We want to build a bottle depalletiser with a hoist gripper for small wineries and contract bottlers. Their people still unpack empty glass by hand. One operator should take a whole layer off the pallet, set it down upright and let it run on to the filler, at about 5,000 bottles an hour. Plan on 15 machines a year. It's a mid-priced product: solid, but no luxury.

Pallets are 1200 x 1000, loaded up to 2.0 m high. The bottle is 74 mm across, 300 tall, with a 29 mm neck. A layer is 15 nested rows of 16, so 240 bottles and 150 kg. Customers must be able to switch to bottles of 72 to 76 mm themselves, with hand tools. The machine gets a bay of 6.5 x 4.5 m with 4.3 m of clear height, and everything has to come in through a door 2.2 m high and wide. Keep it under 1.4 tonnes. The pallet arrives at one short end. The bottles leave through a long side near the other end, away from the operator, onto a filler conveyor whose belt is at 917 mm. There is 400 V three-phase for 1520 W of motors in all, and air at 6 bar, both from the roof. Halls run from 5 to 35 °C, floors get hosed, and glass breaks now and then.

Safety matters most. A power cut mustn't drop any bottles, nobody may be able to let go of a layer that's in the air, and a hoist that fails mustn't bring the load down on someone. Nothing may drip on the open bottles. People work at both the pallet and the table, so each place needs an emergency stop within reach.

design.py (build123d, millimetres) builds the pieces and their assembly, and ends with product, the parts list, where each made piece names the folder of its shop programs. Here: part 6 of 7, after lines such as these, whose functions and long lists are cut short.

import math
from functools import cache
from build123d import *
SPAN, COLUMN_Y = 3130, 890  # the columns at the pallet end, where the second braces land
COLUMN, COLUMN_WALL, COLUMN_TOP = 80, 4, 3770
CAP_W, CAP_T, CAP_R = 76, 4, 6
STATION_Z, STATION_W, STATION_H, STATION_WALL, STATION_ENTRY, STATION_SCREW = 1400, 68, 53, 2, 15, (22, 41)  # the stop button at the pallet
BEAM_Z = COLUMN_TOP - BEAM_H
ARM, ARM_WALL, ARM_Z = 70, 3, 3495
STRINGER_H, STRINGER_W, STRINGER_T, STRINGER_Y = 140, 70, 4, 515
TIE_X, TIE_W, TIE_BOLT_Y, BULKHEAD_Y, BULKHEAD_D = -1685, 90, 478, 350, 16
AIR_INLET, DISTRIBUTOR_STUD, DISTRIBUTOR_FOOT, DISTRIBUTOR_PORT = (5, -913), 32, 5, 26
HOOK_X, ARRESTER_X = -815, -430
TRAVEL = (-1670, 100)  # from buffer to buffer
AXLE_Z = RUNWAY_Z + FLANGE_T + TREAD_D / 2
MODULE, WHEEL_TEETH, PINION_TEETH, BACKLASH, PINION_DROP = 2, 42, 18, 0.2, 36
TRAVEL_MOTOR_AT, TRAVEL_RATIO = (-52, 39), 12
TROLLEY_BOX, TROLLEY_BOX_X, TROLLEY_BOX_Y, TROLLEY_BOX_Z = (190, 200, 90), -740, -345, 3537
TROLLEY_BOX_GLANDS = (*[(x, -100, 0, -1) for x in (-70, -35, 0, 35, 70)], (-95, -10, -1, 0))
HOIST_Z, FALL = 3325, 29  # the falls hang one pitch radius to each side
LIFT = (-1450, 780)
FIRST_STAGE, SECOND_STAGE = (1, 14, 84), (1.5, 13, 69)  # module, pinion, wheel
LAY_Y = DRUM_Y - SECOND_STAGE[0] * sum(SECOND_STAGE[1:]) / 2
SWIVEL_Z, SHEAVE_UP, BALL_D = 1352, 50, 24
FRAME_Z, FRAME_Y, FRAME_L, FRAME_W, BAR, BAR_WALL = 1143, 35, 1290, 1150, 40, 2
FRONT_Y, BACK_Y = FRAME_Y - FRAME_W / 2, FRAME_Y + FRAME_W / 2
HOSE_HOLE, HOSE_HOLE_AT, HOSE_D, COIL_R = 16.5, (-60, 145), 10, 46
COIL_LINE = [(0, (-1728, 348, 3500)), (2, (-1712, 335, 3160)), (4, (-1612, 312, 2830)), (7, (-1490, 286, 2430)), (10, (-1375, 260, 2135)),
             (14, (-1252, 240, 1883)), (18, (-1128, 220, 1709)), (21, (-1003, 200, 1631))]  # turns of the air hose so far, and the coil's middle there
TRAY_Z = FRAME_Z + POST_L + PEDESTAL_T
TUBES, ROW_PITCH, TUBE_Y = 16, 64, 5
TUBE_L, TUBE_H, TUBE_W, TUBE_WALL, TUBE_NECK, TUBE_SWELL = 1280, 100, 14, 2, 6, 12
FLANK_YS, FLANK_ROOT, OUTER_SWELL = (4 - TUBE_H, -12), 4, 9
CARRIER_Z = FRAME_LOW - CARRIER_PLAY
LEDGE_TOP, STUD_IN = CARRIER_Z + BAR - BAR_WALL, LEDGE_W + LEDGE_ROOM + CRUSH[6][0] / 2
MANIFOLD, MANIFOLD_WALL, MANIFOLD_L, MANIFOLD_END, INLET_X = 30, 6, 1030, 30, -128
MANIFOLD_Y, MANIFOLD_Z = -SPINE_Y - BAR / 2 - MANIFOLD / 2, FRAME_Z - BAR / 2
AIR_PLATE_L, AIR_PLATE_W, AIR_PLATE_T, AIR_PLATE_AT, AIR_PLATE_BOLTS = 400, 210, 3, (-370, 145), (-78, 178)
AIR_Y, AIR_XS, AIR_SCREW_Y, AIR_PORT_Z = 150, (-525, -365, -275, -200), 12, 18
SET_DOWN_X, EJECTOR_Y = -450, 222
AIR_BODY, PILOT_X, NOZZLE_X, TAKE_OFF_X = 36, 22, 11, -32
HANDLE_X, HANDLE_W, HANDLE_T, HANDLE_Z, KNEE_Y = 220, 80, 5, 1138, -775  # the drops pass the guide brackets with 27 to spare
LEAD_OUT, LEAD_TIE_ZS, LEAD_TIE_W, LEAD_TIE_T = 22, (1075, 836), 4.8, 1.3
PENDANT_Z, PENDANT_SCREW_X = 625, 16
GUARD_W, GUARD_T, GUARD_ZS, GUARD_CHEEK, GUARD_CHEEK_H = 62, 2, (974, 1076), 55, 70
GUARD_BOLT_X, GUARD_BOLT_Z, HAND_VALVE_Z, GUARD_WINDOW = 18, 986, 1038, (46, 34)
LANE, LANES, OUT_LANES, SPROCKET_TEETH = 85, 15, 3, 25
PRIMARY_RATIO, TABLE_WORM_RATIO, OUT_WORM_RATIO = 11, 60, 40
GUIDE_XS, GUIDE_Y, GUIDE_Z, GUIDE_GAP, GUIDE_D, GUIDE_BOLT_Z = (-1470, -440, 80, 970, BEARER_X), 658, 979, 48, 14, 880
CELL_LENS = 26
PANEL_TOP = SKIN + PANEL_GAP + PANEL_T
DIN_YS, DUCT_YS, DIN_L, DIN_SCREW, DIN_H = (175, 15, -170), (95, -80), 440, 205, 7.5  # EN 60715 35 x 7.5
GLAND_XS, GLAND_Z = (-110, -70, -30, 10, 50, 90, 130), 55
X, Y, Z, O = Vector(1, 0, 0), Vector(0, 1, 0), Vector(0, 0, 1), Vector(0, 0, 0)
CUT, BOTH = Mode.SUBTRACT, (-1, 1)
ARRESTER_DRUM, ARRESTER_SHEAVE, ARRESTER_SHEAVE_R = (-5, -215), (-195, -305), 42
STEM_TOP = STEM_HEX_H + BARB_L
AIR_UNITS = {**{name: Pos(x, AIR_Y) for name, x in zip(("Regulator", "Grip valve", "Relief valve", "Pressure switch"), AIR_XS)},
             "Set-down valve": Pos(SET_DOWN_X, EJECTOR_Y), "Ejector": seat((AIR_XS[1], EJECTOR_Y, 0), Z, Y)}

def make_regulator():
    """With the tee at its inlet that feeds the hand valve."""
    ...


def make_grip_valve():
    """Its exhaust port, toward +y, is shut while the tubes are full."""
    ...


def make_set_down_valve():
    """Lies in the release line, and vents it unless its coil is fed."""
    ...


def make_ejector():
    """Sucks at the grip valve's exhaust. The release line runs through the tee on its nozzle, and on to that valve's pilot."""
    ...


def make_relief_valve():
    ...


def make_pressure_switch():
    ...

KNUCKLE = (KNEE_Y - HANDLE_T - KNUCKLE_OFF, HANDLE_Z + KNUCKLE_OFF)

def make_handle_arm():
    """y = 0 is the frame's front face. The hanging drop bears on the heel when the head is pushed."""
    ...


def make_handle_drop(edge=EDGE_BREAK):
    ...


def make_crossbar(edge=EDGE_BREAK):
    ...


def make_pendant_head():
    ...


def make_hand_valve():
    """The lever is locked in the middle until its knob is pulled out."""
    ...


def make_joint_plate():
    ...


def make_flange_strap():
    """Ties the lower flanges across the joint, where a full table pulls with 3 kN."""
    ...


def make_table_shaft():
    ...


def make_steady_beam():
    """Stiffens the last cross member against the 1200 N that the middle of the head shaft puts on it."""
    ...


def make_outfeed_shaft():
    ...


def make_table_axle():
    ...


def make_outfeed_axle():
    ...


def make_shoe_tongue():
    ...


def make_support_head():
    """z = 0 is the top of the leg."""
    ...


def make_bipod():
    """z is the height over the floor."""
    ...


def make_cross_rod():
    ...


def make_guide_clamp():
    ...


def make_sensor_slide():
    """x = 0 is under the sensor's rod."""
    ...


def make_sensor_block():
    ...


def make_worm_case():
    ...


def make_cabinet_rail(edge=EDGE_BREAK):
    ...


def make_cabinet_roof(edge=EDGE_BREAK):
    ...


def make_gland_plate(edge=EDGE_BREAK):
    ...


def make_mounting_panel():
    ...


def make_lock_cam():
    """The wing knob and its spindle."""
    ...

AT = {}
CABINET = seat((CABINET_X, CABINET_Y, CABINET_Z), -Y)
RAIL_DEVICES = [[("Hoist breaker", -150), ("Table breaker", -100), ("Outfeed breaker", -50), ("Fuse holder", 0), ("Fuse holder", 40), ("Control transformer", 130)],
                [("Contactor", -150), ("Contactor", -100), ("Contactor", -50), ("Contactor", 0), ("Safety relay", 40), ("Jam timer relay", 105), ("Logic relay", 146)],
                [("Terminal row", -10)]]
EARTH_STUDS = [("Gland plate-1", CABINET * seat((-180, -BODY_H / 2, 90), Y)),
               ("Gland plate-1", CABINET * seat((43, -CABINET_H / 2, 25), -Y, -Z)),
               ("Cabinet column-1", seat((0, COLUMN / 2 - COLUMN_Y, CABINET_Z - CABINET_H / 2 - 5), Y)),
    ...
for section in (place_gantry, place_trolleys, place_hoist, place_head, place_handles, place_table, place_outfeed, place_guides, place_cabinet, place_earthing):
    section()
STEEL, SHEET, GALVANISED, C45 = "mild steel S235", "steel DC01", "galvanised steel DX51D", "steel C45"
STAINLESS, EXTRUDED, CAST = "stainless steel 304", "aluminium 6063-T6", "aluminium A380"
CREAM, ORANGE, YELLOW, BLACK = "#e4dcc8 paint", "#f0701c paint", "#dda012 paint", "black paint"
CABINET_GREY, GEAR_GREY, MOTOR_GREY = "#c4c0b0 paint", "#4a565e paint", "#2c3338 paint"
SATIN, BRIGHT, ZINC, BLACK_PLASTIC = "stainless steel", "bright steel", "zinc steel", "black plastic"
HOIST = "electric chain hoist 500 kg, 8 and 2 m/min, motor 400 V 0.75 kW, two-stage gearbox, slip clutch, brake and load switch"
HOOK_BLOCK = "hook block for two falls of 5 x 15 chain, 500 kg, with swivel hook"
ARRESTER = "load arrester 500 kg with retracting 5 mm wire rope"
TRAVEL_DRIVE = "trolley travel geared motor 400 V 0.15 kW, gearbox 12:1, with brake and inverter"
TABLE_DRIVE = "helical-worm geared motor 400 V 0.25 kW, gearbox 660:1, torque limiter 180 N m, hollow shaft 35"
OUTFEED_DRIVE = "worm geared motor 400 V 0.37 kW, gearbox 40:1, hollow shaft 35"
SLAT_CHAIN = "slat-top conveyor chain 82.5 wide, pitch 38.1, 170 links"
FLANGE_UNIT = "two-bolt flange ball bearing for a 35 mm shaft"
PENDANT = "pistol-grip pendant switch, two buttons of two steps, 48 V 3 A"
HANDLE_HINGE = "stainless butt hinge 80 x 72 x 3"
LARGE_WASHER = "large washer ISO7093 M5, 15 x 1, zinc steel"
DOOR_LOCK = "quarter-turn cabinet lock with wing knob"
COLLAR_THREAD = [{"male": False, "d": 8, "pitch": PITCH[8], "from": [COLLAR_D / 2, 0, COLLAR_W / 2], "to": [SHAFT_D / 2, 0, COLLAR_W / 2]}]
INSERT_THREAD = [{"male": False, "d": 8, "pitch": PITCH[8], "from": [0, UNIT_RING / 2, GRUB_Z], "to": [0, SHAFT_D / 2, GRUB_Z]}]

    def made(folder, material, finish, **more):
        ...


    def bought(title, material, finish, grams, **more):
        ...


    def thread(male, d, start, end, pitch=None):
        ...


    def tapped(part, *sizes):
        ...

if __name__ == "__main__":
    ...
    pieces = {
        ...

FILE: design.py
        "Manifold bolt": {"bought": "ISO4017 M6x80"},
        "Manifold nut": {"bought": "ISO7040 M6"},
        "Air plate bolt": {"bought": "ISO4017 M6x55"},
        "Air plate nut": {"bought": "ISO7040 M6"},
        "Air unit screw": {"bought": "ISO4762 M4x10"},
        "Regulator": bought("pressure regulator G1/2, 0.1 to 1 bar, with gauge, locking knob and inlet tee", CAST, "grey plastic", 330, threads=tapped(make_regulator(), 4)),
        "Grip valve": bought("bistable 3/2 air valve G1/2, air piloted, vacuum to 10 bar, with check valve at its inlet", CAST, BLACK, 210, threads=tapped(make_grip_valve(), 4)),
        "Set-down valve": bought("3/2 solenoid valve, normally closed, 6 mm push-in ports, 10 bar, 48 V 5 W", CAST, BLACK, 190, threads=tapped(make_set_down_valve(), 4)),
        "Ejector": bought("in-line vacuum ejector, full bore, 6 bar", CAST, BLACK, 120, threads=tapped(make_ejector(), 4)),
        "Relief valve": bought("in-line relief valve 0.5 bar", CAST, BLACK, 110, threads=tapped(make_relief_valve(), 4)),
        "Pressure switch": bought("in-line pressure switch 0 to 1 bar, two set points, 48 V 1 A", CAST, BLACK, 110, threads=tapped(make_pressure_switch(), 4)),
        # Handles
        "Handle arm": made("handle_arm", STEEL, ORANGE, threads=tapped(make_handle_arm(), 5)),
        "Handle drop": made("handle_drop", STEEL, ORANGE, threads=tapped(make_handle_drop(), 5)),
        "Crossbar": made("crossbar", STEEL, ORANGE, threads=tapped(make_crossbar(), 5)),
        "Pendant strap": made("pendant_strap", "rubber NBR", "dark grey rubber"),
        "Valve guard": made("valve_guard", STAINLESS, SATIN),
        "Fixed leaf": bought(HANDLE_HINGE, STAINLESS, SATIN, 98),
        "Moving leaf": bought(HANDLE_HINGE, STAINLESS, SATIN, 76),
        "Pendant head": bought(PENDANT, "PP", BLACK_PLASTIC, 110, threads=tapped(make_pendant_head(), 5)),
        "Pendant grip": bought(PENDANT, "PP", "#f2d50f plastic", 150),
        "Pendant bezel": bought(PENDANT, "PP", BLACK_PLASTIC, 15),
        "Pendant white button": bought(PENDANT, "PP", "white plastic", 2),
        "Pendant black button": bought(PENDANT, "PP", "dark grey plastic", 2),
        "Hand valve": bought("lever valve 5/3, 6 mm push-in ports, spring centred, pull to unlock", CAST, BLACK, 170, threads=tapped(make_hand_valve(), 4)),
        "Handle bolt": {"bought": "ISO4017 M6x55"},
        "Handle nut": {"bought": "ISO7040 M6"},
        "Fixed leaf screw": {"bought": "ISO7380 M5x8"},
        "Moving leaf screw": {"bought": "ISO7380 M5x8"},
        "Strap screw": {"bought": "ISO4017 M5x12"},
        "Pendant screw": {"bought": "ISO4017 M5x16"},
        "Strap washer": bought(LARGE_WASHER, "steel", ZINC, 1),
        "Cable tie": bought("cable tie 4.8 x 250, black", "PA6", BLACK_PLASTIC, 2, flexible=True),
        "Hand valve screw": {"bought": "ISO4762 M4x10"},
        "Guard screw": {"bought": "ISO7380 M5x8"},
        # Table
        "Near infeed side": made("near_infeed_side", STEEL, CREAM),
        "Far infeed side": made("far_infeed_side", STEEL, CREAM),
        "Near drive side": made("near_drive_side", STEEL, CREAM),
        "Far drive side": made("far_drive_side", STEEL, CREAM),
        "Joint plate": made("joint_plate", STEEL, CREAM, threads=tapped(make_joint_plate(), 10)),
        "Flange strap": made("flange_strap", STEEL, CREAM, threads=tapped(make_flange_strap(), 8)),
        "Shoe tongue": made("shoe_tongue", STEEL, CREAM, threads=tapped(make_shoe_tongue(), 10)),
        "Table end cover": made("table_end_cover", STEEL, CREAM),
        "Table member": made("table_member", STEEL, CREAM),
        "Steady beam": made("steady_beam", STEEL, CREAM, threads=tapped(make_steady_beam(), 8)),
        "Shaft steady": made("shaft_steady", "acetal (POM)", "white plastic"),
        "Leg": made("leg", STEEL, CREAM),
        "Leg cap": made("leg_cap", STEEL, CREAM),
        "Leg rail": made("leg_rail", STEEL, CREAM),
        "Shoe": made("shoe", STEEL, CREAM),
        "Torque arm": made("torque_arm", STEEL, CREAM),
        "Torque block": made("torque_block", STEEL, CREAM),
        "Transfer bearer": made("transfer_bearer", STEEL, CREAM),
        "Transfer plate": made("transfer_plate", STAINLESS, SATIN),
        "Sensor rod": made("sensor_rod", STAINLESS, SATIN),
        "Sensor slide": made("sensor_slide", STAINLESS, SATIN, threads=tapped(make_sensor_slide(), 6)),
        "Sensor block": made("sensor_block", "aluminium 6061-T6", "aluminium", threads=tapped(make_sensor_block(), 6)),
        "Joint bolt": {"bought": "ISO4017 M10x16"},
        "Leg bolt": {"bought": "ISO4017 M8x20"},
        "Leg nut": {"bought": "ISO4032 M8"},
        "Shoe bolt": {"bought": "ISO4017 M10x16"},
        "Shoe anchor": bought("wedge anchor M10 x 90 with nut and washer", "steel", ZINC, 65),
        "Transfer bolt": {"bought": "ISO7380 M6x16"},
        "Transfer nut": {"bought": "ISO7040 M6"},
        "Sensor slide bolt": {"bought": "ISO4762 M6x20"},
        "Sensor slide nut": {"bought": "ISO4032 M6"},
        "Sensor block screw": {"bought": "ISO4762 M6x60"},
        "Sensor set screw": {"bought": "ISO4026 M6x12"},
        "Photocell": bought("retro-reflective photocell for clear glass, 48 V, 2 m, with clip for 14 mm rod", "ABS", "#7fb58a plastic", 70),
        "Reflector": bought("prism reflector 40 x 80 on a cranked aluminium holder", EXTRUDED, "aluminium", 105),
        # Cross conveyor
        "Outfeed front side": made("outfeed_front_side", STAINLESS, SATIN),
        "Outfeed back side": made("outfeed_back_side", STAINLESS, SATIN),
        "Outfeed end cover": made("outfeed_end_cover", STAINLESS, SATIN),
        "Saddle": made("saddle", STAINLESS, SATIN),
        "Outfeed leg": made("outfeed_leg", STAINLESS, SATIN),
        "Outfeed member": made("outfeed_member", STEEL, CREAM),
        "Support head": bought("clamp-on conveyor support head for 50 mm square tube, with brass inserts M8", "PA6-GF30", BLACK_PLASTIC, 230, threads=tapped(make_support_head(), 8)),
        "Bipod": bought("clamp-on conveyor bipod base for 50 mm square tube", "PA6-GF30", BLACK_PLASTIC, 1100, threads=tapped(make_bipod(), 12)),
        "Levelling foot": bought("levelling foot M12, base 70, 500 kg", "steel", BLACK_PLASTIC, 130, threads=[thread(True, 12, 32, 100)]),
        "Saddle bolt": {"bought": "ISO4017 M6x12"},
        "Saddle nut": {"bought": "ISO4032 M6"},
        "Corner angle": made("corner_angle", STAINLESS, SATIN),
        "Corner web bolt": {"bought": "ISO4017 M8x20"},
        "Corner web nut": {"bought": "ISO4032 M8"},
        "Corner side bolt": {"bought": "ISO4017 M8x20"},
        "Corner side nut": {"bought": "ISO4032 M8"},
        "Support bolt": {"bought": "ISO4017 M8x16"},
        # Table drive
        "Table shaft": made("table_shaft", STAINLESS, SATIN, threads=tapped(make_table_shaft(), 12)),
        "Table axle": made("table_axle", STAINLESS, SATIN, threads=tapped(make_table_axle(), 16)),
        "Table roller rod": made("table_roller_rod", STAINLESS, SATIN),
        "Table track": made("track", STEEL, CREAM),
        "Table gearbox spacer": made("gearbox_spacer", STAINLESS, SATIN),
        "Table roller": made("table_roller", "HDPE", "white plastic"),
        "Table wear strip": bought("clip-on wear strip 40 wide for 4 mm flat bar, 3 m", "HDPE", BLACK_PLASTIC, 510),
        "Table chain": bought(SLAT_CHAIN, "acetal (POM)", "#9a8871 plastic", 5400),
        "Table sprocket": bought("slat chain sprocket, 25 teeth, bore 35 with keyway", "PA6", "white plastic", 480),
        "Table idler": bought("slat chain idler wheel, bore 35", "PA6", "white plastic", 420),
        "Table sprocket key": bought("key steel DIN 6880 10 x 8, round ends", STAINLESS, BRIGHT, 800),
        "Table gearbox key": bought("parallel key DIN6885 A 10 x 8 x 50, steel C45", C45, BRIGHT, 30),
        "Table collar": bought("set collar DIN 705 A 35", STAINLESS, BRIGHT, 180, threads=COLLAR_THREAD),
        "Table collar screw": {"bought": "ISO4026 M8x10"},
        "Table bearing housing": bought(FLANGE_UNIT, "cast iron", GEAR_GREY, 1034),
        "Table bearing insert": bought(FLANGE_UNIT, "bearing steel 100Cr6", BRIGHT, 216, threads=INSERT_THREAD),
        "Table grub screw": {"bought": "ISO4026 M8x8"},
        "Table bearing bolt": {"bought": "ISO4017 M14x35"},
        "Table bearing nut": {"bought": "ISO4032 M14"},
        "Axle washer": {"bought": "ISO7089 M16"},
        "Table axle bolt": {"bought": "ISO4017 M16x30"},
        "Table member bolt": {"bought": "ISO4017 M10x20"},
        "Table member nut": {"bought": "ISO4032 M10"},
        "Table cover bolt": {"bought": "ISO4017 M8x16"},
        "Table cover nut": {"bought": "ISO4032 M8"},
        "Table roller bolt": {"bought": "ISO4017 M6x30"},
        "Table roller nut": {"bought": "ISO4032 M6"},
        "Table gearbox screw": {"bought": "ISO4017 M8x20"},
        "Table torque bolt": {"bought": "ISO4017 M10x70"},
        "Table torque nut": {"bought": "ISO4032 M10"},
        "Shaft washer": bought("washer ISO 7094 M12", "steel", "blackened steel", 43),

        "Table shaft bolt": {"bought": "ISO4017 M12x25"},
        "Table worm case": bought(TABLE_DRIVE, "cast iron", GEAR_GREY, 9500, threads=tapped(make_worm_case(), 8)),
        "Table primary case": bought(TABLE_DRIVE, "cast iron", GEAR_GREY, 7000),
        "Table worm wheel": bought(TABLE_DRIVE, "phosphor bronze", "bronze", 2300),
        "Table torque limiter": bought(TABLE_DRIVE, "steel", "blackened steel", 450),
        "Table worm": bought(TABLE_DRIVE, "steel", BRIGHT, 1800),
        "Table wheel bearing": bought(TABLE_DRIVE, "steel", BRIGHT, 260),
        "Table lip seal": bought(TABLE_DRIVE, "rubber NBR", "black rubber", 28),
        "Table worm bearing": bought(TABLE_DRIVE, "steel", BRIGHT, 106),
        "Table motor frame": bought(TABLE_DRIVE, CAST, MOTOR_GREY, 1700),
        "Table fan guard": bought(TABLE_DRIVE, "steel", GEAR_GREY, 400),
        "Table rotor": bought(TABLE_DRIVE, "steel", BRIGHT, 1800),
        "Table stator": bought(TABLE_DRIVE, "copper", "copper", 3900),
        "Table rotor bearing": bought(TABLE_DRIVE, "steel", BRIGHT, 45),
        # Outfeed drive
        "Outfeed shaft": made("outfeed_shaft", STAINLESS, SATIN, threads=tapped(make_outfeed_shaft(), 12)),
        "Outfeed axle": made("outfeed_axle", STAINLESS, SATIN, threads=tapped(make_outfeed_axle(), 16)),
        "Outfeed roller rod": made("outfeed_roller_rod", STAINLESS, SATIN),
        "Outfeed track": made("track", STEEL, CREAM),
        "Outfeed gearbox spacer": made("gearbox_spacer", STAINLESS, SATIN),
        "Outfeed roller": made("outfeed_roller", "HDPE", "white plastic"),
        "Outfeed wear strip": bought("clip-on wear strip 40 wide for 4 mm flat bar, 3 m", "HDPE", BLACK_PLASTIC, 510),
        "Outfeed chain": bought(SLAT_CHAIN, "acetal (POM)", "#9a8871 plastic", 5400),
        "Outfeed sprocket": bought("slat chain sprocket, 25 teeth, bore 35 with keyway", "PA6", "white plastic", 480),
        "Outfeed idler": bought("slat chain idler wheel, bore 35", "PA6", "white plastic", 420),
        "Outfeed sprocket key": bought("key steel DIN 6880 10 x 8, round ends", STAINLESS, BRIGHT, 156),
        "Outfeed gearbox key": bought("parallel key DIN6885 A 10 x 8 x 50, steel C45", C45, BRIGHT, 30),
        "Outfeed collar": bought("set collar DIN 705 A 35", STAINLESS, BRIGHT, 180, threads=COLLAR_THREAD),
        "Outfeed collar screw": {"bought": "ISO4026 M8x10"},
        "Outfeed bearing housing": bought(FLANGE_UNIT, "cast iron", GEAR_GREY, 1034),
        "Outfeed bearing insert": bought(FLANGE_UNIT, "bearing steel 100Cr6", BRIGHT, 216, threads=INSERT_THREAD),
        "Outfeed grub screw": {"bought": "ISO4026 M8x8"},
        "Outfeed bearing bolt": {"bought": "ISO4017 M14x35"},
        "Outfeed bearing nut": {"bought": "ISO4032 M14"},
        "Outfeed axle bolt": {"bought": "ISO4017 M16x30"},
        "Outfeed member bolt": {"bought": "ISO4017 M10x16"},
        "Outfeed member nut": {"bought": "ISO4032 M10"},
        "Outfeed cover bolt": {"bought": "ISO4017 M8x16"},
        "Outfeed cover nut": {"bought": "ISO4032 M8"},
        "Outfeed roller bolt": {"bought": "ISO4017 M6x30"},
        "Outfeed roller nut": {"bought": "ISO4032 M6"},
        "Outfeed gearbox screw": {"bought": "ISO4017 M8x20"},
        "Outfeed torque bolt": {"bought": "ISO4017 M10x70"},
        "Outfeed torque nut": {"bought": "ISO4032 M10"},
        "Outfeed shaft bolt": {"bought": "ISO4017 M12x25"},
        "Outfeed worm case": bought(OUTFEED_DRIVE, "cast iron", GEAR_GREY, 9500, threads=tapped(make_worm_case(), 8)),
        "Outfeed worm wheel": bought(OUTFEED_DRIVE, "phosphor bronze", "bronze", 2300),
        "Outfeed worm": bought(OUTFEED_DRIVE, "steel", BRIGHT, 560),
        "Outfeed wheel bearing": bought(OUTFEED_DRIVE, "steel", BRIGHT, 260),
        "Outfeed lip seal": bought(OUTFEED_DRIVE, "rubber NBR", "black rubber", 28),
        "Outfeed worm bearing": bought(OUTFEED_DRIVE, "steel", BRIGHT, 106),
        "Outfeed motor frame": bought(OUTFEED_DRIVE, CAST, MOTOR_GREY, 1700),
        "Outfeed fan guard": bought(OUTFEED_DRIVE, "steel", GEAR_GREY, 400),
        "Outfeed rotor": bought(OUTFEED_DRIVE, "steel", BRIGHT, 1800),
        "Outfeed stator": bought(OUTFEED_DRIVE, "copper", "copper", 3900),
        "Outfeed rotor bearing": bought(OUTFEED_DRIVE, "steel", BRIGHT, 45),
        # Guides
        "Near guide rod": made("near_guide_rod", STAINLESS, SATIN),
        "Far guide rod": made("far_guide_rod", STAINLESS, SATIN),
        "Front guide rod": made("front_guide_rod", STAINLESS, SATIN),
        "Back guide rod": made("back_guide_rod", STAINLESS, SATIN),
        "Cross rod": made("cross_rod", STAINLESS, SATIN, threads=tapped(make_cross_rod(), 6)),
        "Guide board": made("guide_board", "HDPE", BLACK_PLASTIC),
        "Top rail": made("top_rail", "HDPE", BLACK_PLASTIC),
        "Guide bracket": bought("guide rail bracket with clamp for 14 mm rod", "PA6-GF30", BLACK_PLASTIC, 170),
        "Guide clamp": bought("double guide rail clamp for 14 mm rods, with brass insert M6", "PA6-GF30", BLACK_PLASTIC, 110, threads=tapped(make_guide_clamp(), 6)),
        "Guide bolt": {"bought": "ISO4017 M8x25"},
        "Guide nut": {"bought": "ISO4032 M8"},
        "Guide board screw": bought("flanged button head screw ISO 7380-2, A2, M6 x 20", STAINLESS, BRIGHT, 6, threads=[thread(True, 6, 0, -20)]),
        "Top rail screw": bought("flanged button head screw ISO 7380-2, A2, M6 x 50", STAINLESS, BRIGHT, 12, threads=[thread(True, 6, 0, -50)]),
        "Guide board sleeve": bought("spacer sleeve 8 x 6.2 x 12", STAINLESS, BRIGHT, 2),
        "Top rail sleeve": bought("spacer sleeve 8 x 6.2 x 40", STAINLESS, BRIGHT, 6),
        # Cabinet
        "Cabinet body": made("cabinet_body", SHEET, CABINET_GREY),
        "Cabinet sill": made("cabinet_sill", SHEET, CABINET_GREY),
        "Door": made("door", SHEET, CABINET_GREY),
        "Cabinet roof": made("cabinet_roof", SHEET, CABINET_GREY, threads=tapped(make_cabinet_roof(), 5)),
        "Gland plate": made("gland_plate", SHEET, CABINET_GREY, threads=tapped(make_gland_plate(), 5)),
        "Cabinet rail": made("cabinet_rail", STEEL, CREAM, threads=tapped(make_cabinet_rail(), 8)),
        "Mounting panel": made("mounting_panel", STEEL, ZINC, threads=tapped(make_mounting_panel(), 4)),
        "Wireway": made("wireway", GALVANISED, ZINC),
        "Door seal": made("door_seal", "foam", "black foam"),
        "Cabinet bolt": {"bought": "ISO4017 M10x100"},
        "Cabinet nut": {"bought": "ISO4032 M10"},
        "Door pivot": {"bought": "ISO7380 M5x12"},
        "Pivot nut": {"bought": "ISO4032 M5"},
        "Pivot washer": {"bought": "ISO7089 M5"},
        "Panel spacer": bought("spacer sleeve 16 x 8.4 x 10", "steel", ZINC, 14),
        "Panel bolt": {"bought": "ISO4017 M8x25"},
        "Earth screw": {"bought": "ISO7380 M4x6"},
        "Panel screw": {"bought": "ISO7380 M4x6"},
        "Panel nut": {"bought": "ISO4032 M4"},
        "Wireway screw": {"bought": "ISO7380 M4x6"},
        "Gun clip screw": {"bought": "ISO7380 M4x6"},
        "Earth stud": bought("earthing weld stud M6 x 16 with 13 mm contact flange", "steel", BRIGHT, 4, threads=[thread(True, 6, 2, 16)]),
        "Earth lug": bought("crimp ring terminal M6, 6 mm2", "copper", "nickel", 3),
        "Earth nut": {"bought": "ISO7040 M6"},
        "DIN rail": bought("DIN rail EN 60715 35 x 7.5, 440 long", "steel", ZINC, 150),
        "Wiring duct": bought("slotted wiring duct 30 x 45, 440 long", "PVC", "grey plastic", 80),
        "Hoist breaker": bought("clip-on motor circuit breaker 400 V, 2.5 to 4 A", "PA6 V0", "dark grey plastic", 260),
        "Table breaker": bought("clip-on motor circuit breaker 400 V, 0.63 to 1 A", "PA6 V0", "dark grey plastic", 260),
        "Outfeed breaker": bought("clip-on motor circuit breaker 400 V, 1 to 1.6 A", "PA6 V0", "dark grey plastic", 260),
        "Fuse holder": bought("clip-on fuse holder, two poles, with 2 A fuses", "PA6 V0", "white plastic", 110),
        "Control transformer": bought("clip-on control transformer 400 V to 48 V, 100 VA", "PA6 V0", "blue plastic", 2200),
        "Contactor": bought("clip-on contactor 400 V 9 A, coil 48 V", "PA6 V0", "white plastic", 320),
        "Safety relay": bought("clip-on safety relay 48 V, two channels", "PA6 V0", "yellow plastic", 200),
        "Jam timer relay": bought("clip-on timer relay 48 V, 3 s", "PA6 V0", "green plastic", 100),
        "Logic relay": bought("clip-on logic relay 48 V, four inputs, two relay outputs", "PA6 V0", "grey plastic", 180),
        "Terminal row": bought("clip-on terminal row, 60 ways, 2.5 mm2, 24 A", "PA6 V0", "grey plastic", 480),
        "Cable gland": bought("black polyamide cable gland M20", "PA6", BLACK_PLASTIC, 11, threads=[thread(True, 20, 0, -10, 1.5)]),
        "Gland nut": bought("gland lock nut M20 x 1.5", "PA6", BLACK_PLASTIC, 2, threads=[thread(False, 20, 0, 5, 1.5)]),
        "Start button": bought("push button head 22 mm, start", "PA6", "#12703a plastic", 25, threads=[thread(True, 22, 0, -13, 1.5)]),
        "Stop button": bought("push button head 22 mm, stop", "PA6", "#c81e1e plastic", 25, threads=[thread(True, 22, 0, -13, 1.5)]),
        "Emergency stop": bought("emergency stop button 22 mm, 40 mm head, twist release", "PA6", "#d81828 plastic", 25, threads=[thread(True, 22, 0, -13, 1.5)]),
        "Selector switch": bought("selector switch head 22 mm, table off and on", "PA6", "black plastic", 25, threads=[thread(True, 22, 0, -13, 1.5)]),
        "Isolator handle": bought("lockable isolator handle 22 mm", "PA6", "#d81828 plastic", 25, threads=[thread(True, 22, 0, -13, 1.5)]),
        "Contact block": bought("switch contact block 22 mm, two contacts, 3 A, with ring nut", "PA6 V0", BLACK_PLASTIC, 35, threads=[thread(False, 22, 0, 13, 1.5)]),
        "Isolator": bought("load isolator switch 400 V 16 A, three poles, with ring nut", "PA6 V0", BLACK_PLASTIC, 130, threads=[thread(False, 22, 0, 13, 1.5)]),
        "Lock housing": bought(DOOR_LOCK, "zinc", BLACK, 35, threads=[thread(True, 22, 0, -19, 1.5)]),
        "Lock cam": bought(DOOR_LOCK, "zinc", BLACK, 60, threads=tapped(make_lock_cam(), 6)),
        "Lock tongue": bought("cam tongue 45 for quarter-turn lock", "steel", ZINC, 26),
        "Lock screw": {"bought": "ISO7380 M6x12"},
        "Lock nut": bought("lock nut M22 x 1.5", "steel", ZINC, 10, threads=[thread(False, 22, 0, 5, 1.5)]),
        "Gun clip": bought("spring tool clip 28", "spring steel", ZINC, 10),
        "Blow gun": bought("air blow gun", "acetal (POM)", BLACK_PLASTIC, 130),
    }

    # ---- Names of copies
    def each(name, *numbers):
        return [f"{name}-{k}" for k in numbers or range(1, len(AT[name]) + 1)]

    def every(*names):
        return [copy for name in names for copy in each(name)]

    def unit(title):
        return every(*[name for name, piece in pieces.items() if piece.get("bought") == title])

    def among(first, last):
        names = list(pieces)
        return every(*names[names.index(first):names.index(last) + 1])

    def where(copy):
        name, _, number = copy.rpartition("-")
        return Plane(AT[name][int(number) - 1])

    wheels = every("Geared wheel", "Plain wheel")
    cheeks = every("Motor plate", "Trolley plate")
    columns = every("Cabinet column", "Lower column")
    carriers = sorted(every("Carrier", "Orange carrier"), key=lambda copy: where(copy).origin.X)
    stud_sleeves = [copy for copy in each("Frame sleeve") if math.isclose(where(copy).origin.Z, LEDGE_TOP)]
    conveyors = ("Table", "Outfeed")
    guide_runs = {"Near guide rod": (1, 2, 3, 4, 5), "Far guide rod": (6, 7, 8), "Front guide rod": (9, 10), "Back guide rod": (11, 12, 13, 14)}
    on_rails = [every(*dict(devices)) for devices in RAIL_DEVICES]
    rail_screws, door_screws, wall_screws = each("Panel screw", *range(1, 11)), each("Panel screw", 11, 12), each("Panel screw", 13, 14, 15)
    door_controls = [copy for copy in among("Start button", "Isolator handle") if copy != "Emergency stop-2"]

    # ---- Bodies
    turning = {
        **{f"trolley wheel {k}": [wheel, f"Wheel bearing outer ring-{k}", f"Bore circlip-{k}"] for k, wheel in enumerate(wheels, 1)},
        "pinion": every("Pinion", "Pinion washer", "Pinion screw", "Travel output shaft"),
        "travel rotor": each("Travel rotor"),
        "chain wheel": every("Chain wheel", "Hoist output shaft"),
        "hoist lay shaft": each("Hoist lay shaft"),
        "hoist rotor": every("Slip clutch", "Hoist rotor", "Hoist brake disc"),  # as one until the clutch slips
    }
    running = {
        **{name.lower(): every(*[f"{name} {part}" for part in ("shaft", "sprocket", "sprocket key", "gearbox key", "bearing insert", "worm wheel",
                                                             "grub screw", "gearbox spacer", "shaft bolt")])
           + each("Shaft washer", k) + each(f"{name} collar", 1, 2) + each(f"{name} collar screw", 1, 2) for k, name in enumerate(conveyors, 1)},
        "table worm": each("Table worm"),
        "table rotor": each("Table rotor"),
        "outfeed rotor": every("Outfeed rotor", "Outfeed worm"),
        **{copy.lower().replace("-", " "): [copy] for copy in every("Table idler", "Outfeed idler", "Table roller", "Outfeed roller")},
    }
    running["table"] += each("Table torque limiter")  # as one until it slips
    flanks = {f"grip {k // 2 + 1} {('left', 'right')[k % 2]}": [copy] for k, copy in enumerate(each("Tube flank"))}
    hook = among("Hook", "Latch screw")
    handle_roots = every("Handle arm", "Fixed leaf", "Fixed leaf screw", "Handle bolt", "Handle nut")
    bodies = {
        "frame": [],
        "trolley": [copy for copy in among("Motor plate", "Arrester drum") if copy not in sum(turning.values(), unit(HOOK_BLOCK) + hook)],
        "hook block": each("Hook block"),
        "block sheave": each("Block sheave"),
        "head": [copy for copy in among("Front bar", "Pressure switch") if [copy] not in flanks.values()]
                + handle_roots + hook + ["Bulkhead union-2", "Bulkhead nut-2"],
        **flanks,
        "handles": [copy for copy in among("Handle arm", "Guard screw") if copy not in handle_roots],
        **turning,
        **running,
        "door": every("Door", "Door seal", "Lock housing", "Lock nut", "Contact block", "Isolator") + door_controls + door_screws + each("Panel nut", 1, 2)
                + ["Earth stud-8", "Earth lug-8", "Earth nut-8"],
        **{f"door lock {k}": [f"Lock cam-{k}", f"Lock tongue-{k}", f"Lock screw-{k}"] for k in (1, 2)},
    }

    # ---- Joins: welds are MIG, but TIG on tray, manifold and cabinet, and the M6 studs are stud-welded.
    # Thread locker holds the axle nuts and every screw in a tapped hole on trolleys, head, shafts and locks, but for the knobs; it also seals the air stems.
    def paired(firsts, seconds, how):
        """Shares the first copies out evenly among the second."""
        return [[copy, seconds[k * len(seconds) // len(firsts)], how] for k, copy in enumerate(firsts)]

    def crossed(firsts, seconds, how):
        return [[a, b, how] for a in firsts for b in seconds]

    joins = [
        *paired(each("Jack stud"), each("Floor plate"), "weld"),
        *paired(columns, each("Foot plate"), "weld"),
        *paired(columns[:2], each("Column stretcher"), "weld"),
        *paired(each("Column cap"), each("Upper column"), "weld"),
        *paired(each("Upper column"), each("Cross beam"), "weld"),
        *paired(each("Seat plate"), each("Cross beam"), "weld"),
        *paired(each("Brace"), each("Truss plate"), "weld"),
        *paired(each("Brace", 1, 3, 2, 4), each("Side beam"), "weld"),
        *paired(each("Truss plate", 1, 3, 2, 4), each("Side beam"), "weld"),
        *paired(every("Running flange", "Top flange"), each("Runway web"), "weld"),
        *paired(every("Near tie", "Far tie"), each("Top flange"), "weld"),
        # seats M7 and k6, drawn at nominal size; shoulders and circlips keep the rings
        *paired(each("Wheel bearing outer ring"), wheels, "press"),
        *paired(each("Wheel bearing inner ring"), each("Wheel axle"), "press"),
        *crossed(every("Front bar", "Back bar", "Front spine", "Back spine"), each("End bar"), "weld"),
        *paired(each("Post"), every("Front spine", "Back spine"), "weld"),
        *paired(each("Post"), each("Pedestal plate"), "weld"),
        ["Balance bar-1", "Back bar-1", "weld"],
        ["Hook-1", "Lifting eye-1", "linked"],  # the eye also rocks in the hook
        *paired(each("Ledge"), every("Front bar", "Back bar"), "weld"),
        *paired(every("Lifting eye", "Rope lug"), each("Lifting plate"), "weld"),
        *paired(every("Tray side", "Tray end"), each("Tray floor"), "weld"),
        *crossed(each("Tray side"), each("Tray end"), "weld"),
        *paired(each("Manifold end"), each("Manifold"), "weld"),
        *paired(each("Handle drop"), each("Crossbar"), "weld"),
        *paired(each("Cable tie"), each("Handle drop"), "tie"),
        *paired(each("Leg"), each("Leg rail"), "weld"),
        *paired(each("Leg"), each("Leg cap"), "weld"),
        *paired(each("Shoe tongue"), each("Shoe"), "weld"),
        ["Steady beam-1", each("Table member")[-1], "weld"],
        *[join for name in conveyors for join in (*crossed(each(f"{name} track"), each(f"{name} member"), "weld"),
                                                  *paired(each(f"{name} wear strip"), each(f"{name} track"), "clamp"))],
        *paired(each("Support head"), each("Outfeed leg"), "clamp"),
        *paired(each("Bipod"), each("Outfeed leg"), "clamp"),
        *paired(each("Guide bracket"), each("Cross rod"), "clamp"),
        *[[clamp, rod, "clamp"] for clamp, rod in zip(each("Guide clamp"), each("Cross rod"))],
        *[join for rod, clamps in guide_runs.items() for join in crossed(each("Guide clamp", *clamps), each(rod), "clamp")],
        *crossed(each("Guide clamp", guide_runs["Front guide rod"][0]), each("Far guide rod"), "clamp"),
        *paired(each("Photocell"), ["Sensor rod-1", "Back guide rod-2"], "clamp"),
        *paired(every("Cabinet roof", "Gland plate", "Cabinet sill"), each("Cabinet body"), "weld"),
        *paired(each("Cabinet sill"), every("Gland plate", "Cabinet roof"), "weld"),
        *paired(each("Earth stud"), [copy for copy, _ in EARTH_STUDS], "weld"),
        ["Distributor stud-1", "Column cap-1", "weld"],
        ["Gun clip-1", "Blow gun-1", "clamp"],
        *paired(each("Door seal"), each("Door"), "glue"),
        *[[device, rail, "clamp"] for rail, devices in zip(each("DIN rail"), on_rails) for device in devices],
    ]

    # ---- Joints
    def spindle(body, on):
        axis = where(bodies[body][0])
        return {"name": body, "type": "hinge", "on": on, "moves": body, "at": axis.origin, "axis": axis.z_dir}

    PALLET = -1610  # the trolley's travel to the middle of the pallet
    PAY_OUT = math.radians(FALL) / 2  # mm of lift for a degree of the chain wheel, on two falls

    def lowered(mm):
        return {"hoist": round(mm / PAY_OUT)}

    joints = [
        {"name": "travel", "type": "slide", "on": "frame", "moves": "trolley", "at": [HOOK_X, 0, AXLE_Z], "axis": X, "range": TRAVEL, "after": lowered(-200)},
        {**spindle("chain wheel", "trolley"), "name": "hoist", "range": [int(end / PAY_OUT) for end in LIFT], "after": {"handle fold": 85, "travel": PALLET}},
        {"name": "lift", "type": "cord", "on": "trolley", "moves": "hook block", "at": [HOOK_X, FALL, HOIST_Z], "axis": -Z, "range": LIFT},
        spindle("block sheave", "hook block"),
        # the hook turns all round, but hoses and leads allow about 30 degrees each way; the head also sways on the chain
        {"name": "swivel", "type": "hinge", "on": "hook block", "moves": "head", "at": [HOOK_X, 0, SWIVEL_Z], "axis": Z,
         "after": {**lowered(-700), "travel": PALLET / 2}},
        {"name": "handle fold", "type": "hinge", "on": "head", "moves": "handles", "at": [HOOK_X, *KNUCKLE], "axis": -X, "range": [0, 231], "holds_by": "hand"},
        *[spindle(body, "trolley") for body in turning if body not in ("chain wheel", "hoist lay shaft")],
        {"name": "hoist lay shaft", "type": "hinge", "on": "trolley", "moves": "hoist lay shaft", "at": [HOOK_X, LAY_Y, HOIST_Z], "axis": X},
        *[spindle(body, "frame") for body in running],
        {"name": "door", "type": "hinge", "on": "frame", "moves": "door", "at": where("Door pivot-1").origin, "axis": -Z, "range": [0, 117],
         "after": {"door lock 1": 90, "door lock 2": 90}, "holds_by": "hand"},
        *[spindle(f"door lock {k}", "door") for k in (1, 2)],  # stops inside the bought locks end their turn at 90 degrees
    ]

    # Both flanks of each tube swell against the necks; the outermost ones against the backing plates.
    swells = dict(zip(flanks, [OUTER_SWELL, *[TUBE_SWELL] * (2 * TUBES - 2), OUTER_SWELL]))
    joints += [{"name": name, "type": "hinge", "on": "head", "moves": name, "at": where(flank).from_local_coords((FLANK_ROOT, FLANK_YS[1], 0)),
                "axis": where(flank).z_dir, "range": [0, swells[name]], "flexes": flank, "holds_by": "load"} for name, (flank,) in flanks.items()]

    def geared(follows, drive, ratio, *between):
        return {"follows": follows, "drive": drive, "ratio": ratio, "between": between, "unit": True}

    couples = [
        *[{"follows": f"trolley wheel {k}", "drive": "travel", "between": [wheel, "Running flange-1"], "friction": True} for k, wheel in enumerate(wheels, 1)],
        {"follows": "pinion", "drive": "trolley wheel 1", "ratio": -WHEEL_TEETH / PINION_TEETH, "between": ["Pinion-1", "Geared wheel-1"]},
        geared("travel rotor", "pinion", -TRAVEL_RATIO, "Travel rotor-1", "Travel output shaft-1"),
        {"follows": "lift", "drive": "hoist", "ratio": PAY_OUT, "drum": "Chain wheel-1"},
        geared("hoist lay shaft", "hoist", -SECOND_STAGE[2] / SECOND_STAGE[1], "Hoist lay shaft-1", "Hoist output shaft-1"),
        geared("hoist rotor", "hoist lay shaft", -FIRST_STAGE[2] / FIRST_STAGE[1], "Hoist rotor-1", "Hoist lay shaft-1"),
        geared("table worm", "table", TABLE_WORM_RATIO, "Table worm-1", "Table worm wheel-1"),
        geared("table rotor", "table worm", -PRIMARY_RATIO, "Table rotor-1", "Table worm-1"),
        geared("outfeed rotor", "outfeed", OUT_WORM_RATIO, "Outfeed worm-1", "Outfeed worm wheel-1"),
        *[{"follows": f"{name.lower()} idler {k}", "drive": name.lower(), "between": [f"{name} idler-{k}", f"{name} sprocket-{k}"], "belt": chain}
          for name in conveyors for k, chain in enumerate(each(f"{name} chain"), 1)],
    ]

    # Travel: 0.15 kW at 2800 rpm through 28:1 on treads of 64. Lift: 0.75 kW at 2800 rpm through 31.8:1, 500 kg at 8 m/min on two falls.
    # Table: 0.25 kW at 1400 rpm through 660:1, rated by its worm and held to 180 by its torque limiter. Outfeed: 0.37 kW at 1400 rpm through 40:1.
    drives = [
        {"joint": "travel", "by": ["Travel stator-1", "Travel rotor-1"], "rated": 350, "peak": 600, "speed": 333, "brake": True},
        {"joint": "hoist", "by": ["Hoist stator-1", "Hoist rotor-1"], "rated": 71, "peak": 89, "speed": 527, "brake": True},
        {"joint": "table", "by": ["Table stator-1", "Table rotor-1"], "rated": 150, "peak": 180, "speed": 12.7},
        {"joint": "outfeed", "by": ["Outfeed stator-1", "Outfeed rotor-1"], "rated": 60, "peak": 120, "speed": 210},
    ]

    # ---- Order of assembly
    def put(copies, way=None, travel=40):
        """Steps for copies that don't touch each other; without a way, each comes along its own z."""
        steps = {}
        for copy in each(copies) if isinstance(copies, str) else copies:
            steps.setdefault(tuple(round(v, 4) + 0 for v in way or where(copy).z_dir), []).append(copy)
        return [{"put": some, "from": along, "travel": travel} for along, some in steps.items()]

    def in_turn(copies, way=None, travel=40):
        return [step for copy in copies for step in put([copy], way, travel)]

    def screw(copies):
        """Screws come along their axes, from clear of their holes."""
        copies = each(copies) if isinstance(copies, str) else copies
        return put(copies, travel=int(pieces[copies[0].rpartition("-")[0]]["bought"].rpartition("x")[2]) + 5)

    def bolt_up(name, room=25):
        return screw(f"{name} bolt") + put(f"{name} nut", travel=room)

    def bolt_inside(name, path):
        """Nuts that come round a corner; path gives their way from the side, -1 or 1, that they lie on."""
        return screw(f"{name} bolt") + [{"put": [nut], "path": path(math.copysign(1, where(nut).origin.Y))} for nut in each(f"{name} nut")]

    def group(name, steps, way=None, travel=100, path=None):
        return [{"group": name, "steps": sum(steps, [])}, {"put": [f"@{name}"], **({"path": path} if path else {"from": way, "travel": travel})}]

    def shaft_room(name):
        return 2 * (len(AT[f"{name} chain"]) + 3) * LANE

    def head_shaft_steps(name, run):
        """It is laid against the bed, and the sides go on over its ends."""
        return group(f"{name} head shaft", [put(f"{name} shaft"), put(f"{name} sprocket key"), in_turn(each(f"{name} sprocket"), travel=shaft_room(name)),
                                            put(each(f"{name} collar", 1, 2), travel=300), screw(each(f"{name} collar screw", 1, 2))], run, 400)

    def conveyor_steps(name, k, run, outward):
        """Bearings, idlers, rollers, chains and gearmotor; run is the way the bottles go, outward points to the gearbox."""
        long = shaft_room(name)
        return [
            *[step for n in (1, 2) for step in put([f"{name} bearing housing-{n}", f"{name} bearing insert-{n}"], travel=220)],
            *screw(f"{name} bearing bolt"), *screw(f"{name} grub screw"),
            *[{"put": [nut], "path": [where(nut).z_dir * (32 if k == 1 else 22), Z * -60, run * 300]} for nut in each(f"{name} bearing nut")],
            *group(f"{name} idler axle", [put(f"{name} axle"), in_turn(each(f"{name} idler"), travel=long), put(each(f"{name} collar", 3, 4)),
                                          screw(each(f"{name} collar screw", 3, 4))], -run, 300),
            *put(each("Axle washer", 2 * k - 1, 2 * k)), *screw(f"{name} axle bolt"),
            *[step for n, roller in enumerate(each(f"{name} roller"), 1)
              for step in group(f"{name} return {n}", [put([f"{name} roller rod-{n}"]), put([roller], travel=long)], -Z, 60)],
            *bolt_up(f"{name} roller"),
            *put(f"{name} gearbox spacer", travel=160), *put(f"{name} gearbox key"), *put([f"Torque block-{k}"], outward),
            *group(f"{name} gearmotor", [put(unit(pieces[f"{name} worm"]["bought"]), outward), put([f"Torque arm-{k}"], -outward),
                                         screw(f"{name} gearbox screw")], outward, 220),
            *bolt_up(f"{name} torque"), *put(each("Shaft washer", k)), *screw(f"{name} shaft bolt"),
            *put(f"{name} end cover", -run, 120), *screw(f"{name} cover bolt"),
            *[{"put": [nut], "path": [where(nut).z_dir * 28, run * 20]} for nut in each(f"{name} cover nut")],
            {"put": each(f"{name} chain"), "in_place": "threaded"},
        ]

    def bed(name):
        return [put(f"{name} member"), put(f"{name} track", Z), put(f"{name} wear strip", Z)]

    def brackets(*numbers):
        return [put(each("Guide bracket", *numbers)), screw(each("Guide bolt", *numbers)), put(each("Guide nut", *numbers))]

    def reflector(k):
        return put([f"Reflector-{k}"]) + screw(each("Sensor slide bolt", 2 * k + 1, 2 * k + 2)) + put(each("Sensor slide nut", 2 * k + 1, 2 * k + 2))

    def guide_run(rod, along, *clips):
        """Two rods are threaded through their clamps, which then go onto the cross rods."""
        clamps = each("Guide clamp", *guide_runs[rod])
        return group(f"{rod} run", [put([*clamps, *clips]), put(rod, along, 3400)], -where(clamps[0]).z_dir, 60)

    def shoe(k):
        return group(f"shoe {k}", [put([f"Shoe-{k}"]), put([f"Shoe tongue-{k}"])], -Z, 200)

    def cheek_steps(k):
        """A side plate with its two wheels."""
        inward, steps = -where(cheeks[k]).z_dir, [put([cheeks[k]])]
        for n in (2 * k + 1, 2 * k + 2):
            steps.append(group(f"wheel set {n}", [
                put([wheels[n - 1]]), put([f"Wheel bearing outer ring-{n}", f"Wheel bearing inner ring-{n}"], inward), put([f"Bore circlip-{n}"], inward),
                put([f"Wheel axle-{n}"], -inward, 60), put([f"Shaft circlip-{n}"], inward)], inward, 60))
        return steps + [put(each("Axle nut", 2 * k + 1, 2 * k + 2))]

    def near_half(k):
        """The near plate with its wheels, stays and load pin."""
        return [*cheek_steps(2 * k - 2), put(each("Trolley stay", 2 * k - 1, 2 * k), Y), screw(each("Stay bolt", 4 * k - 3, 4 * k - 2)), put([f"Load pin-{k}"], Y, 60)]

    def far_half(k, load):
        return [put([f"Pin sleeve-{2 * k - 1}"], Y, 160), put(unit(load), Y, 400), put([f"Pin sleeve-{2 * k}"], Y, 100),
                group(f"far cheek {k}", cheek_steps(2 * k - 1), Y, 300), screw(each("Stay bolt", 4 * k - 1, 4 * k))]

    table_order = [
        *group("table frame", [
            *bed("Table"), put("Steady beam", X), put("Shaft steady"), screw(["Support bolt-1"]), head_shaft_steps("Table", X),
            *[group(f"{side} side", [put(f"{side} infeed side"), put(f"{side} drive side", X), put([f"Flange strap-{k}"], Z),
                                     put([f"Joint plate-{k}"]), screw(each("Joint bolt", *range(9 * k - 8, 9 * k + 1))), *brackets(*numbers),
                                     put(each("Earth stud", 5, 6)) if k == 1 else reflector(1)], way, 250)
              for k, side, way, numbers in ((1, "Near", -Y, guide_runs["Near guide rod"][:-1]), (2, "Far", Y, (*guide_runs["Far guide rod"][:-1], 15, 16)))],
            bolt_up("Table member", 55),
            *[group(f"leg frame {k}", [
                put([f"Leg rail-{k}"]), put([f"Leg-{2 * k - 1}"], -Y, 100), put([f"Leg-{2 * k}"], Y, 100), put(each("Leg cap", 2 * k - 1, 2 * k)),
                shoe(2 * k - 1), shoe(2 * k), screw(each("Shoe bolt", *range(4 * k - 3, 4 * k + 1)))], -Z) for k in (1, 2)],
            bolt_inside("Leg", lambda s: [Z * 12, X * -90, Y * -60 * s, Z * -100])], Z),
        *put("Shoe anchor"), *conveyor_steps("Table", 1, X, -Y), *put("Transfer bearer", X, 200), *sum(brackets(5, 8), []),
    ]
    outfeed_order = group("cross conveyor", [
        *bed("Outfeed"), head_shaft_steps("Outfeed", Y),
        group("front side", [put("Outfeed front side"), put(["Earth stud-7"]), *brackets(*guide_runs["Front guide rod"]), put("Corner angle", -X),
                             bolt_up("Corner web"), reflector(2)], -X),
        group("back side", [put("Outfeed back side"), *brackets(*guide_runs["Back guide rod"])], X, 250), bolt_up("Outfeed member", 55),
        conveyor_steps("Outfeed", 2, Y, X),
        *[group(f"outfeed leg {k}", [put([f"Outfeed leg-{k}"]), put([f"Bipod-{k}"], -Z, 200), put(each("Levelling foot", 2 * k - 1, 2 * k), -Z),
                                     put([f"Support head-{k}"], Z, 60), put([f"Saddle-{k}"]), screw(each("Support bolt", 2 * k, 2 * k + 1))], -Z) for k in (1, 2)],
        bolt_up("Saddle")], X, 300) + bolt_inside("Corner side", lambda s: [Y * -48 * s, Z * -200])
    guide_order = [
        *put("Transfer plate"), *bolt_inside("Transfer", lambda s: [Z * -10, X * -22, Y * 150 * s]),
        *put("Cross rod", travel=80), *put("Guide board", -Y), *put("Guide board sleeve"), *screw("Guide board screw"),
        *guide_run("Near guide rod", X), *guide_run("Front guide rod", Y), *guide_run("Far guide rod", X),
        *guide_run("Back guide rod", Y, "Photocell-2"),
        *put("Top rail", Z), *put("Top rail sleeve", travel=50), *screw("Top rail screw"),
        *put("Sensor slide"), *screw(each("Sensor slide bolt", 1, 2)), *put(each("Sensor slide nut", 1, 2), travel=25),
        *put("Sensor block"), *screw("Sensor block screw"), *put("Sensor rod", Z, 320), *screw("Sensor set screw"), *put(["Photocell-1"], Z, 80),
    ]
    gantry_order = [
        *put("Floor plate"), *put("Column anchor"), *put("Jack stud"), *put("Levelling nut", travel=100),
        *group("table end columns", [put(each("Foot plate", 1, 2)), put(columns[:2]), put("Column stretcher", X, 100), put(each("Earth stud", 3, 4))],
               path=[Z * 70, X * 400]),
        *[step for k in (3, 4) for step in group(f"column {k}", [put([f"Foot plate-{k}"]), put([columns[k - 1]])], Z)],
        *put("Foot nut", travel=60),
        *[step for k in (1, 2) for step in group(f"portal {k}", [
            put([f"Cross beam-{k}"]), put([f"Upper column-{2 * k - 1}"], -Y), put([f"Upper column-{2 * k}"], Y),
            put(each("Column cap", 2 * k - 1, 2 * k)), put(each("Seat plate", 2 * k - 1, 2 * k), -Z), put("Distributor stud") * (k == 1)], Z)],
        *put("Splice plate"), *bolt_up("Splice"), *put(every("Truss sleeve", "Cleat sleeve", "Hanger sleeve"), travel=110),
        *[step for k, s in enumerate(BOTH, 1) for step in group(f"truss {k}", [
            put([f"Side beam-{k}"]), put(each("Brace", k, k + 2), -Z), put([f"Truss plate-{k}"], X), put([f"Truss plate-{k + 2}"], -X)], Y * s, 150)],
        *bolt_up("Truss"),
        *group("runway", [put("Running flange"), put("Runway web", Z), put("Top flange", Z), put(every("Near tie", "Far tie"))], -Z, 200),
        *bolt_up("Hanger"), *put(every("Near stringer", "Far stringer"), Z, 200), *bolt_up("Tie"),
        *put("Cleat", Z, 200), *bolt_up("Cleat"), *bolt_up("Stringer"),
        *put(["Bulkhead union-1"]), *put(["Bulkhead nut-1"]), *put(every("Travel sensor", "Travel limit switch")), *screw("Travel sensor screw"),
        *put("Feed box"), *bolt_up("Feed box"), *put("Feed box lid"), *put("Air distributor"), *put("Distributor nut"),
    ]
    trolley_order = [
        *group("trolleys", [
            *near_half(1), put(["Tow bar-1"], -Y), put(["Pin nut-1"]),
            group("travel drive", [put(unit(TRAVEL_DRIVE), -Y), put("Pinion", Y), put("Pinion washer"), screw("Pinion screw")], -Y),
            screw("Travel drive screw"), *far_half(1, HOIST),
            group("arrester trolley", [*near_half(2), *far_half(2, ARRESTER)], Y, 400), put(["Tow bar-2"], Y), put(each("Pin nut", 2, 3, 4)),
            put("Outrigger", -Y), screw("Outrigger screw"), put("Trolley box"), bolt_up("Trolley box"), put("Trolley box lid")], X, 1400),
        *put(each("End stop", 1, 3), -Y, 60), *put(each("End stop", 2, 4), Y, 60), *put("Stop bolt", travel=120), *put("Stop nut", travel=90), *put("Buffer"),
        *put("Buffer nut"),
    ]
    handle_order = group("handles", [
        put("Crossbar"), put("Handle drop"), put("Pendant strap", Y), put(each("Strap washer")[::2]), screw("Strap screw"),
        *[put([copy for copy in unit(PENDANT) if copy.endswith(k)], -Y) for k in "12"], put(each("Strap washer")[1::2]), screw("Pendant screw"),
        group("hand valve", [put("Valve guard"), put("Hand valve", travel=80), screw("Hand valve screw")], -Y), screw("Guard screw"),
        *[put([f"Fixed leaf-{k}", f"Moving leaf-{k}"], -Y, 60) for k in (1, 2)], screw("Moving leaf screw")], path=[Z * 3, Y * -100])
    head_order = group("head", [
        put("Front spine"), put(["End bar-1"], -X), put(["End bar-2"], X), put("Back spine", Z, 60), put("Front bar", -Y, 60), put("Back bar", Y, 60),
        put("Balance bar", Y), put("Post"), put("Pedestal plate"), put("Ledge", Z),
        put([copy for copy in each("Frame sleeve") if copy not in stud_sleeves], travel=50),
        put("Handle arm", -Y), bolt_up("Handle"),
        group("manifold", [put("Manifold"), put("Manifold end"), put("Inlet elbow"), put("Push-in fitting")], -Y), bolt_up("Manifold"),
        group("air set", [put("Air plate"), put(every(*AIR_UNITS)), screw("Air unit screw")], Z), bolt_up("Air plate"),
        put("Backing plate"), bolt_up("Backing"),
        put(carriers, -Z, 120), put("Carrier stop stud"), put(stud_sleeves, travel=65), put("Carrier nut"),
        *[put([f"Gripper tube-{k}", *each("Tube flank", 2 * k - 1, 2 * k), f"Tube valve-{k}"], Y, TUBE_L + 60) for k in range(1, TUBES + 1)],
        put("Air stem"), put("Comb"), put("Comb knob"),
        handle_order, screw("Fixed leaf screw"), [{"put": each("Cable tie"), "in_place": "tied"}],
        group("tray", [put("Tray floor"), put("Tray side", -Z), put("Tray end", -Z), put(["Bulkhead union-2"]), put(["Bulkhead nut-2"])], Z),
        put(each("Lifting seal")[:4]), group("lifting plate", [put("Lifting plate"), put(every("Lifting eye", "Rope lug"), Z)], Z),
        put(each("Lifting seal")[4:]), screw("Lifting bolt"),
        put("Rope socket", travel=60), bolt_up("Rope socket")], Z, 700)
    hook_in = group("hook", [put(unit(HOOK_BLOCK), Z), put("Hook latch", Y), screw("Latch screw")], path=[(-5, 0, -18), X * -45, Z * 200])

    def earthed(*numbers):
        return put(each("Earth lug", *numbers)) + put(each("Earth nut", *numbers))

    cabinet_order = [
        *put(every("Wireway", "Stop station")), *screw("Wireway screw"), *put(["Emergency stop-2"]),
        *put("Gun clip"), *screw("Gun clip screw"), *put("Blow gun"), *put("Cabinet rail"),
        *group("cabinet", [put("Cabinet body"), put(["Cabinet sill-1"], -Z), put(["Cabinet sill-2"], Z), put("Cabinet roof"), put("Gland plate", -Z),
                           put(each("Earth stud", 1, 2)), put("Cable gland"), put("Gland nut"), screw(wall_screws), put(each("Panel nut", 3, 4, 5)), earthed(1, 2)], -Y),
        *bolt_up("Cabinet"), *earthed(3, 4, 5, 6, 7), *put("Panel spacer", travel=250),
        *group("panel", [put("Mounting panel"), put(every("DIN rail", "Wiring duct")), screw(rail_screws), screw("Earth screw"),
                         *[in_turn(devices, X, 500) for devices in on_rails]], -Y, 300),
        *screw("Panel bolt"), *put("Pivot washer", -Y),
        *group("door", [put("Door"), put(["Earth stud-8"]), put("Door seal", Y), put(door_controls),
                        put(every("Contact block", "Isolator")), *[put([f"Lock housing-{k}", f"Lock cam-{k}"]) for k in (1, 2)], put("Lock nut"),
                        put("Lock tongue"), screw("Lock screw"), screw(door_screws), put(each("Panel nut", 1, 2)), earthed(8)], path=[X * -14, Y * -120]),
        *put("Pivot nut"), *screw("Door pivot"),
    ]
    order = [*table_order, *outfeed_order, *guide_order, *gantry_order, *trolley_order, *head_order, *hook_in, *cabinet_order]

    # ---- Cables, chains and hoses
    def lead(d, finish, *route, r=None):
        """A lead through the corners of route, which are rounded; a body's name holds for the corners after it."""
        corners, through = [], []
        for item in route:
            if isinstance(item, str):
                body = item
            else:
                corners.append((body, Vector(item)))
        for k, ((first, a), (second, b)) in enumerate(zip(corners, corners[1:])):
            way, inner = (b - a).normalized(), (k > 0, k < len(corners) - 2)
            back = min(r or 4 * d, (b - a).length / max(1, sum(inner)))
            start, end = a + way * back * inner[0], b - way * back * inner[1]
            through += [[first, start, way], [second, end, way]] if (end - start).length > 1 else [[first, start, way]]
        return {"d": d, "finish": finish, "through": through}

    def on_head(x, y, z):
        return HOOK_X + x, y, z

    def in_cabinet(x, y, z):
        return (CABINET * Pos(x, y, z)).position

    def from_gland(k, down):
        """From the terminal row out through gland k, and down to that height."""
        spot = in_cabinet(GLAND_XS[k], DIN_YS[2] - 25, GLAND_Z)
        return "frame", spot, (spot.X, spot.Y, down)

    def from_trolley_box(k, down):
        x, y = TROLLEY_BOX_X + TROLLEY_BOX_GLANDS[k][0], TROLLEY_BOX_Y - 40
        return "trolley", (x, y, TROLLEY_BOX_Z + 12), (x, y, down)

    def wire(d, finish, *route):
        return lead(d, finish, *[item if isinstance(item, str) else in_cabinet(*item) for item in ("frame", *route)])

    def lug(k, out=14):
        return (EARTH_STUDS[k - 1][1] * Pos(out, 0, 5)).position

    def door_loop(k):
        """From the door, hanging slack past its pivots, to the terminal row."""
        x, end = -195 - 8 * k, -20 - 15 * k
        return ((x, -100, 170), (x, -240, 170), "frame", (x, -240, 100), (x, -60, 100), (x + 60, -60, 125), (end, -110, 125), (end, DIN_YS[2], 125),
                (end, DIN_YS[2], PANEL_TOP + DIN_H + 60))

    def down_to_head(k, s):
        """Beside the chain to the front of the head; the bight in the tray pays out for the lowest layers."""
        return (*from_trolley_box(k, 3330), on_head(110 + 8 * s, -330, 3130), on_head(135 + 8 * s, -275, 2800),
                "head", on_head(150 + 8 * s, -195, 1400), on_head(165 + 8 * s, -185 + 8 * s, 1245), on_head(380 + 8 * s, -150 + 8 * s, 1274),
                on_head(380 + 8 * s, -330 - 8 * s, 1274), on_head(120, -330 - 8 * s, 1262), on_head(-20 + 9 * s, -430, 1345),
                on_head(-70 + 9 * s, -650, 1335))

    def pendant_lead(k, s):
        x, y = s * HANDLE_X, KNEE_Y - LEAD_OUT
        return lead(10, CORD, *down_to_head(k, s), on_head(30 * s, -690, 1190), on_head(s * 150, y - 10, 1175),
                    "handles", on_head(x, y, 1150), on_head(x, y, 760), on_head(x, KNEE_Y - 29, 720), on_head(x, KNEE_Y - 29, PENDANT_Z - 18), r=70)

    def pilot_line(k, *end):
        """From the hand valve along the front and the end of the frame."""
        x, y, z = 15 * k, KNEE_Y - HANDLE_T - GUARD_T - 15, FRAME_Z + 4
        side = -FRAME_L / 2 + BAR / 2 + 7 * k
        return lead(6, PILOT, "handles", on_head(x, y, HAND_VALVE_Z + 24), on_head(x, y, 1130), "head", on_head(x, -620, 1185),
                    on_head(x - 40, FRONT_Y + 7, z + 30 + 7 * k), on_head(-220, FRONT_Y + 7, z + 7 + 7 * k), on_head(side, FRONT_Y + 7, z + 7 + 7 * k),
                    on_head(side, -100, z), *[on_head(*spot) for spot in end], r=36)

    def coiled_hose():
        """In quarter turns; the upper turns hang from the far tie, and the lower ones go with the head."""
        through = [["frame", (TIE_X, BULKHEAD_Y, BEAM_Z - down), -Z] for down in (20, 90)]
        for (first, a), (last, b) in zip(COIL_LINE, COIL_LINE[1:]):
            step = (Vector(b) - Vector(a)) / (4 * (last - first))
            for k in range(1, 4 * (last - first) + 1):
                out = step.cross(Y).normalized().rotate(Axis(O, step), 90 * k) * COIL_R
                way = (step + step.normalized().cross(out) * math.pi / 2).normalized()
                through.append(["frame" if last < 10 else "head", Vector(a) + step * k + out, way])
        through += [["head", on_head(*HOSE_HOLE_AT, TRAY_Z + up), -Z] for up in (300, 10)]
        return {"d": HOSE_D, "finish": "#14508c plastic", "through": through}

    CORD, CHAIN, AIR, PILOT = "black rubber", "blackened steel", "#1c6fc0 plastic", "#6f93b8 plastic"
    POWER, CONTROL, EARTH = "black plastic", "red plastic", "green plastic"

    feed_y, port_z, stem_z = -STRINGER_Y - 22.5, FRAME_Z + AIR_PLATE_T + AIR_PORT_Z, CARRIER_Z + STEM_TOP
    fitting_z, sheave_x = MANIFOLD_Z + MANIFOLD / 2 + 4, ARRESTER_X + ARRESTER_SHEAVE[0] - ARRESTER_SHEAVE_R
    gun_coil = [(135 + 3 * k, -965 - 35 * math.sin(k * math.pi / 2), 480 + 0.04 * k * k - 35 * math.cos(k * math.pi / 2)) for k in range(1, 42)]
    (air_x, air_y), air_z, pilot_z = AIR_INLET, COLUMN_TOP + CAP_T + DISTRIBUTOR_PORT, FRAME_Z + AIR_PLATE_T + AIR_BODY + 2
    grip_x, release_x = [AIR_XS[1] + s * PILOT_X for s in BOTH]
    set_down_in, set_down_out = [(SET_DOWN_X + s * NOZZLE_X, EJECTOR_Y) for s in BOTH]
    nozzle_out, nozzle_in = [(AIR_XS[1], EJECTOR_Y + s * NOZZLE_X) for s in BOTH]
    upper, lower, terminals = DIN_YS[0], DIN_YS[1], DIN_YS[2] + 25
    jam_z, station_y, arm_top = GUIDE_Z + GUIDE_GAP / 2 - CELL_LENS, -COLUMN_Y - COLUMN / 2 - STATION_ENTRY, ARM_Z + ARM + 5
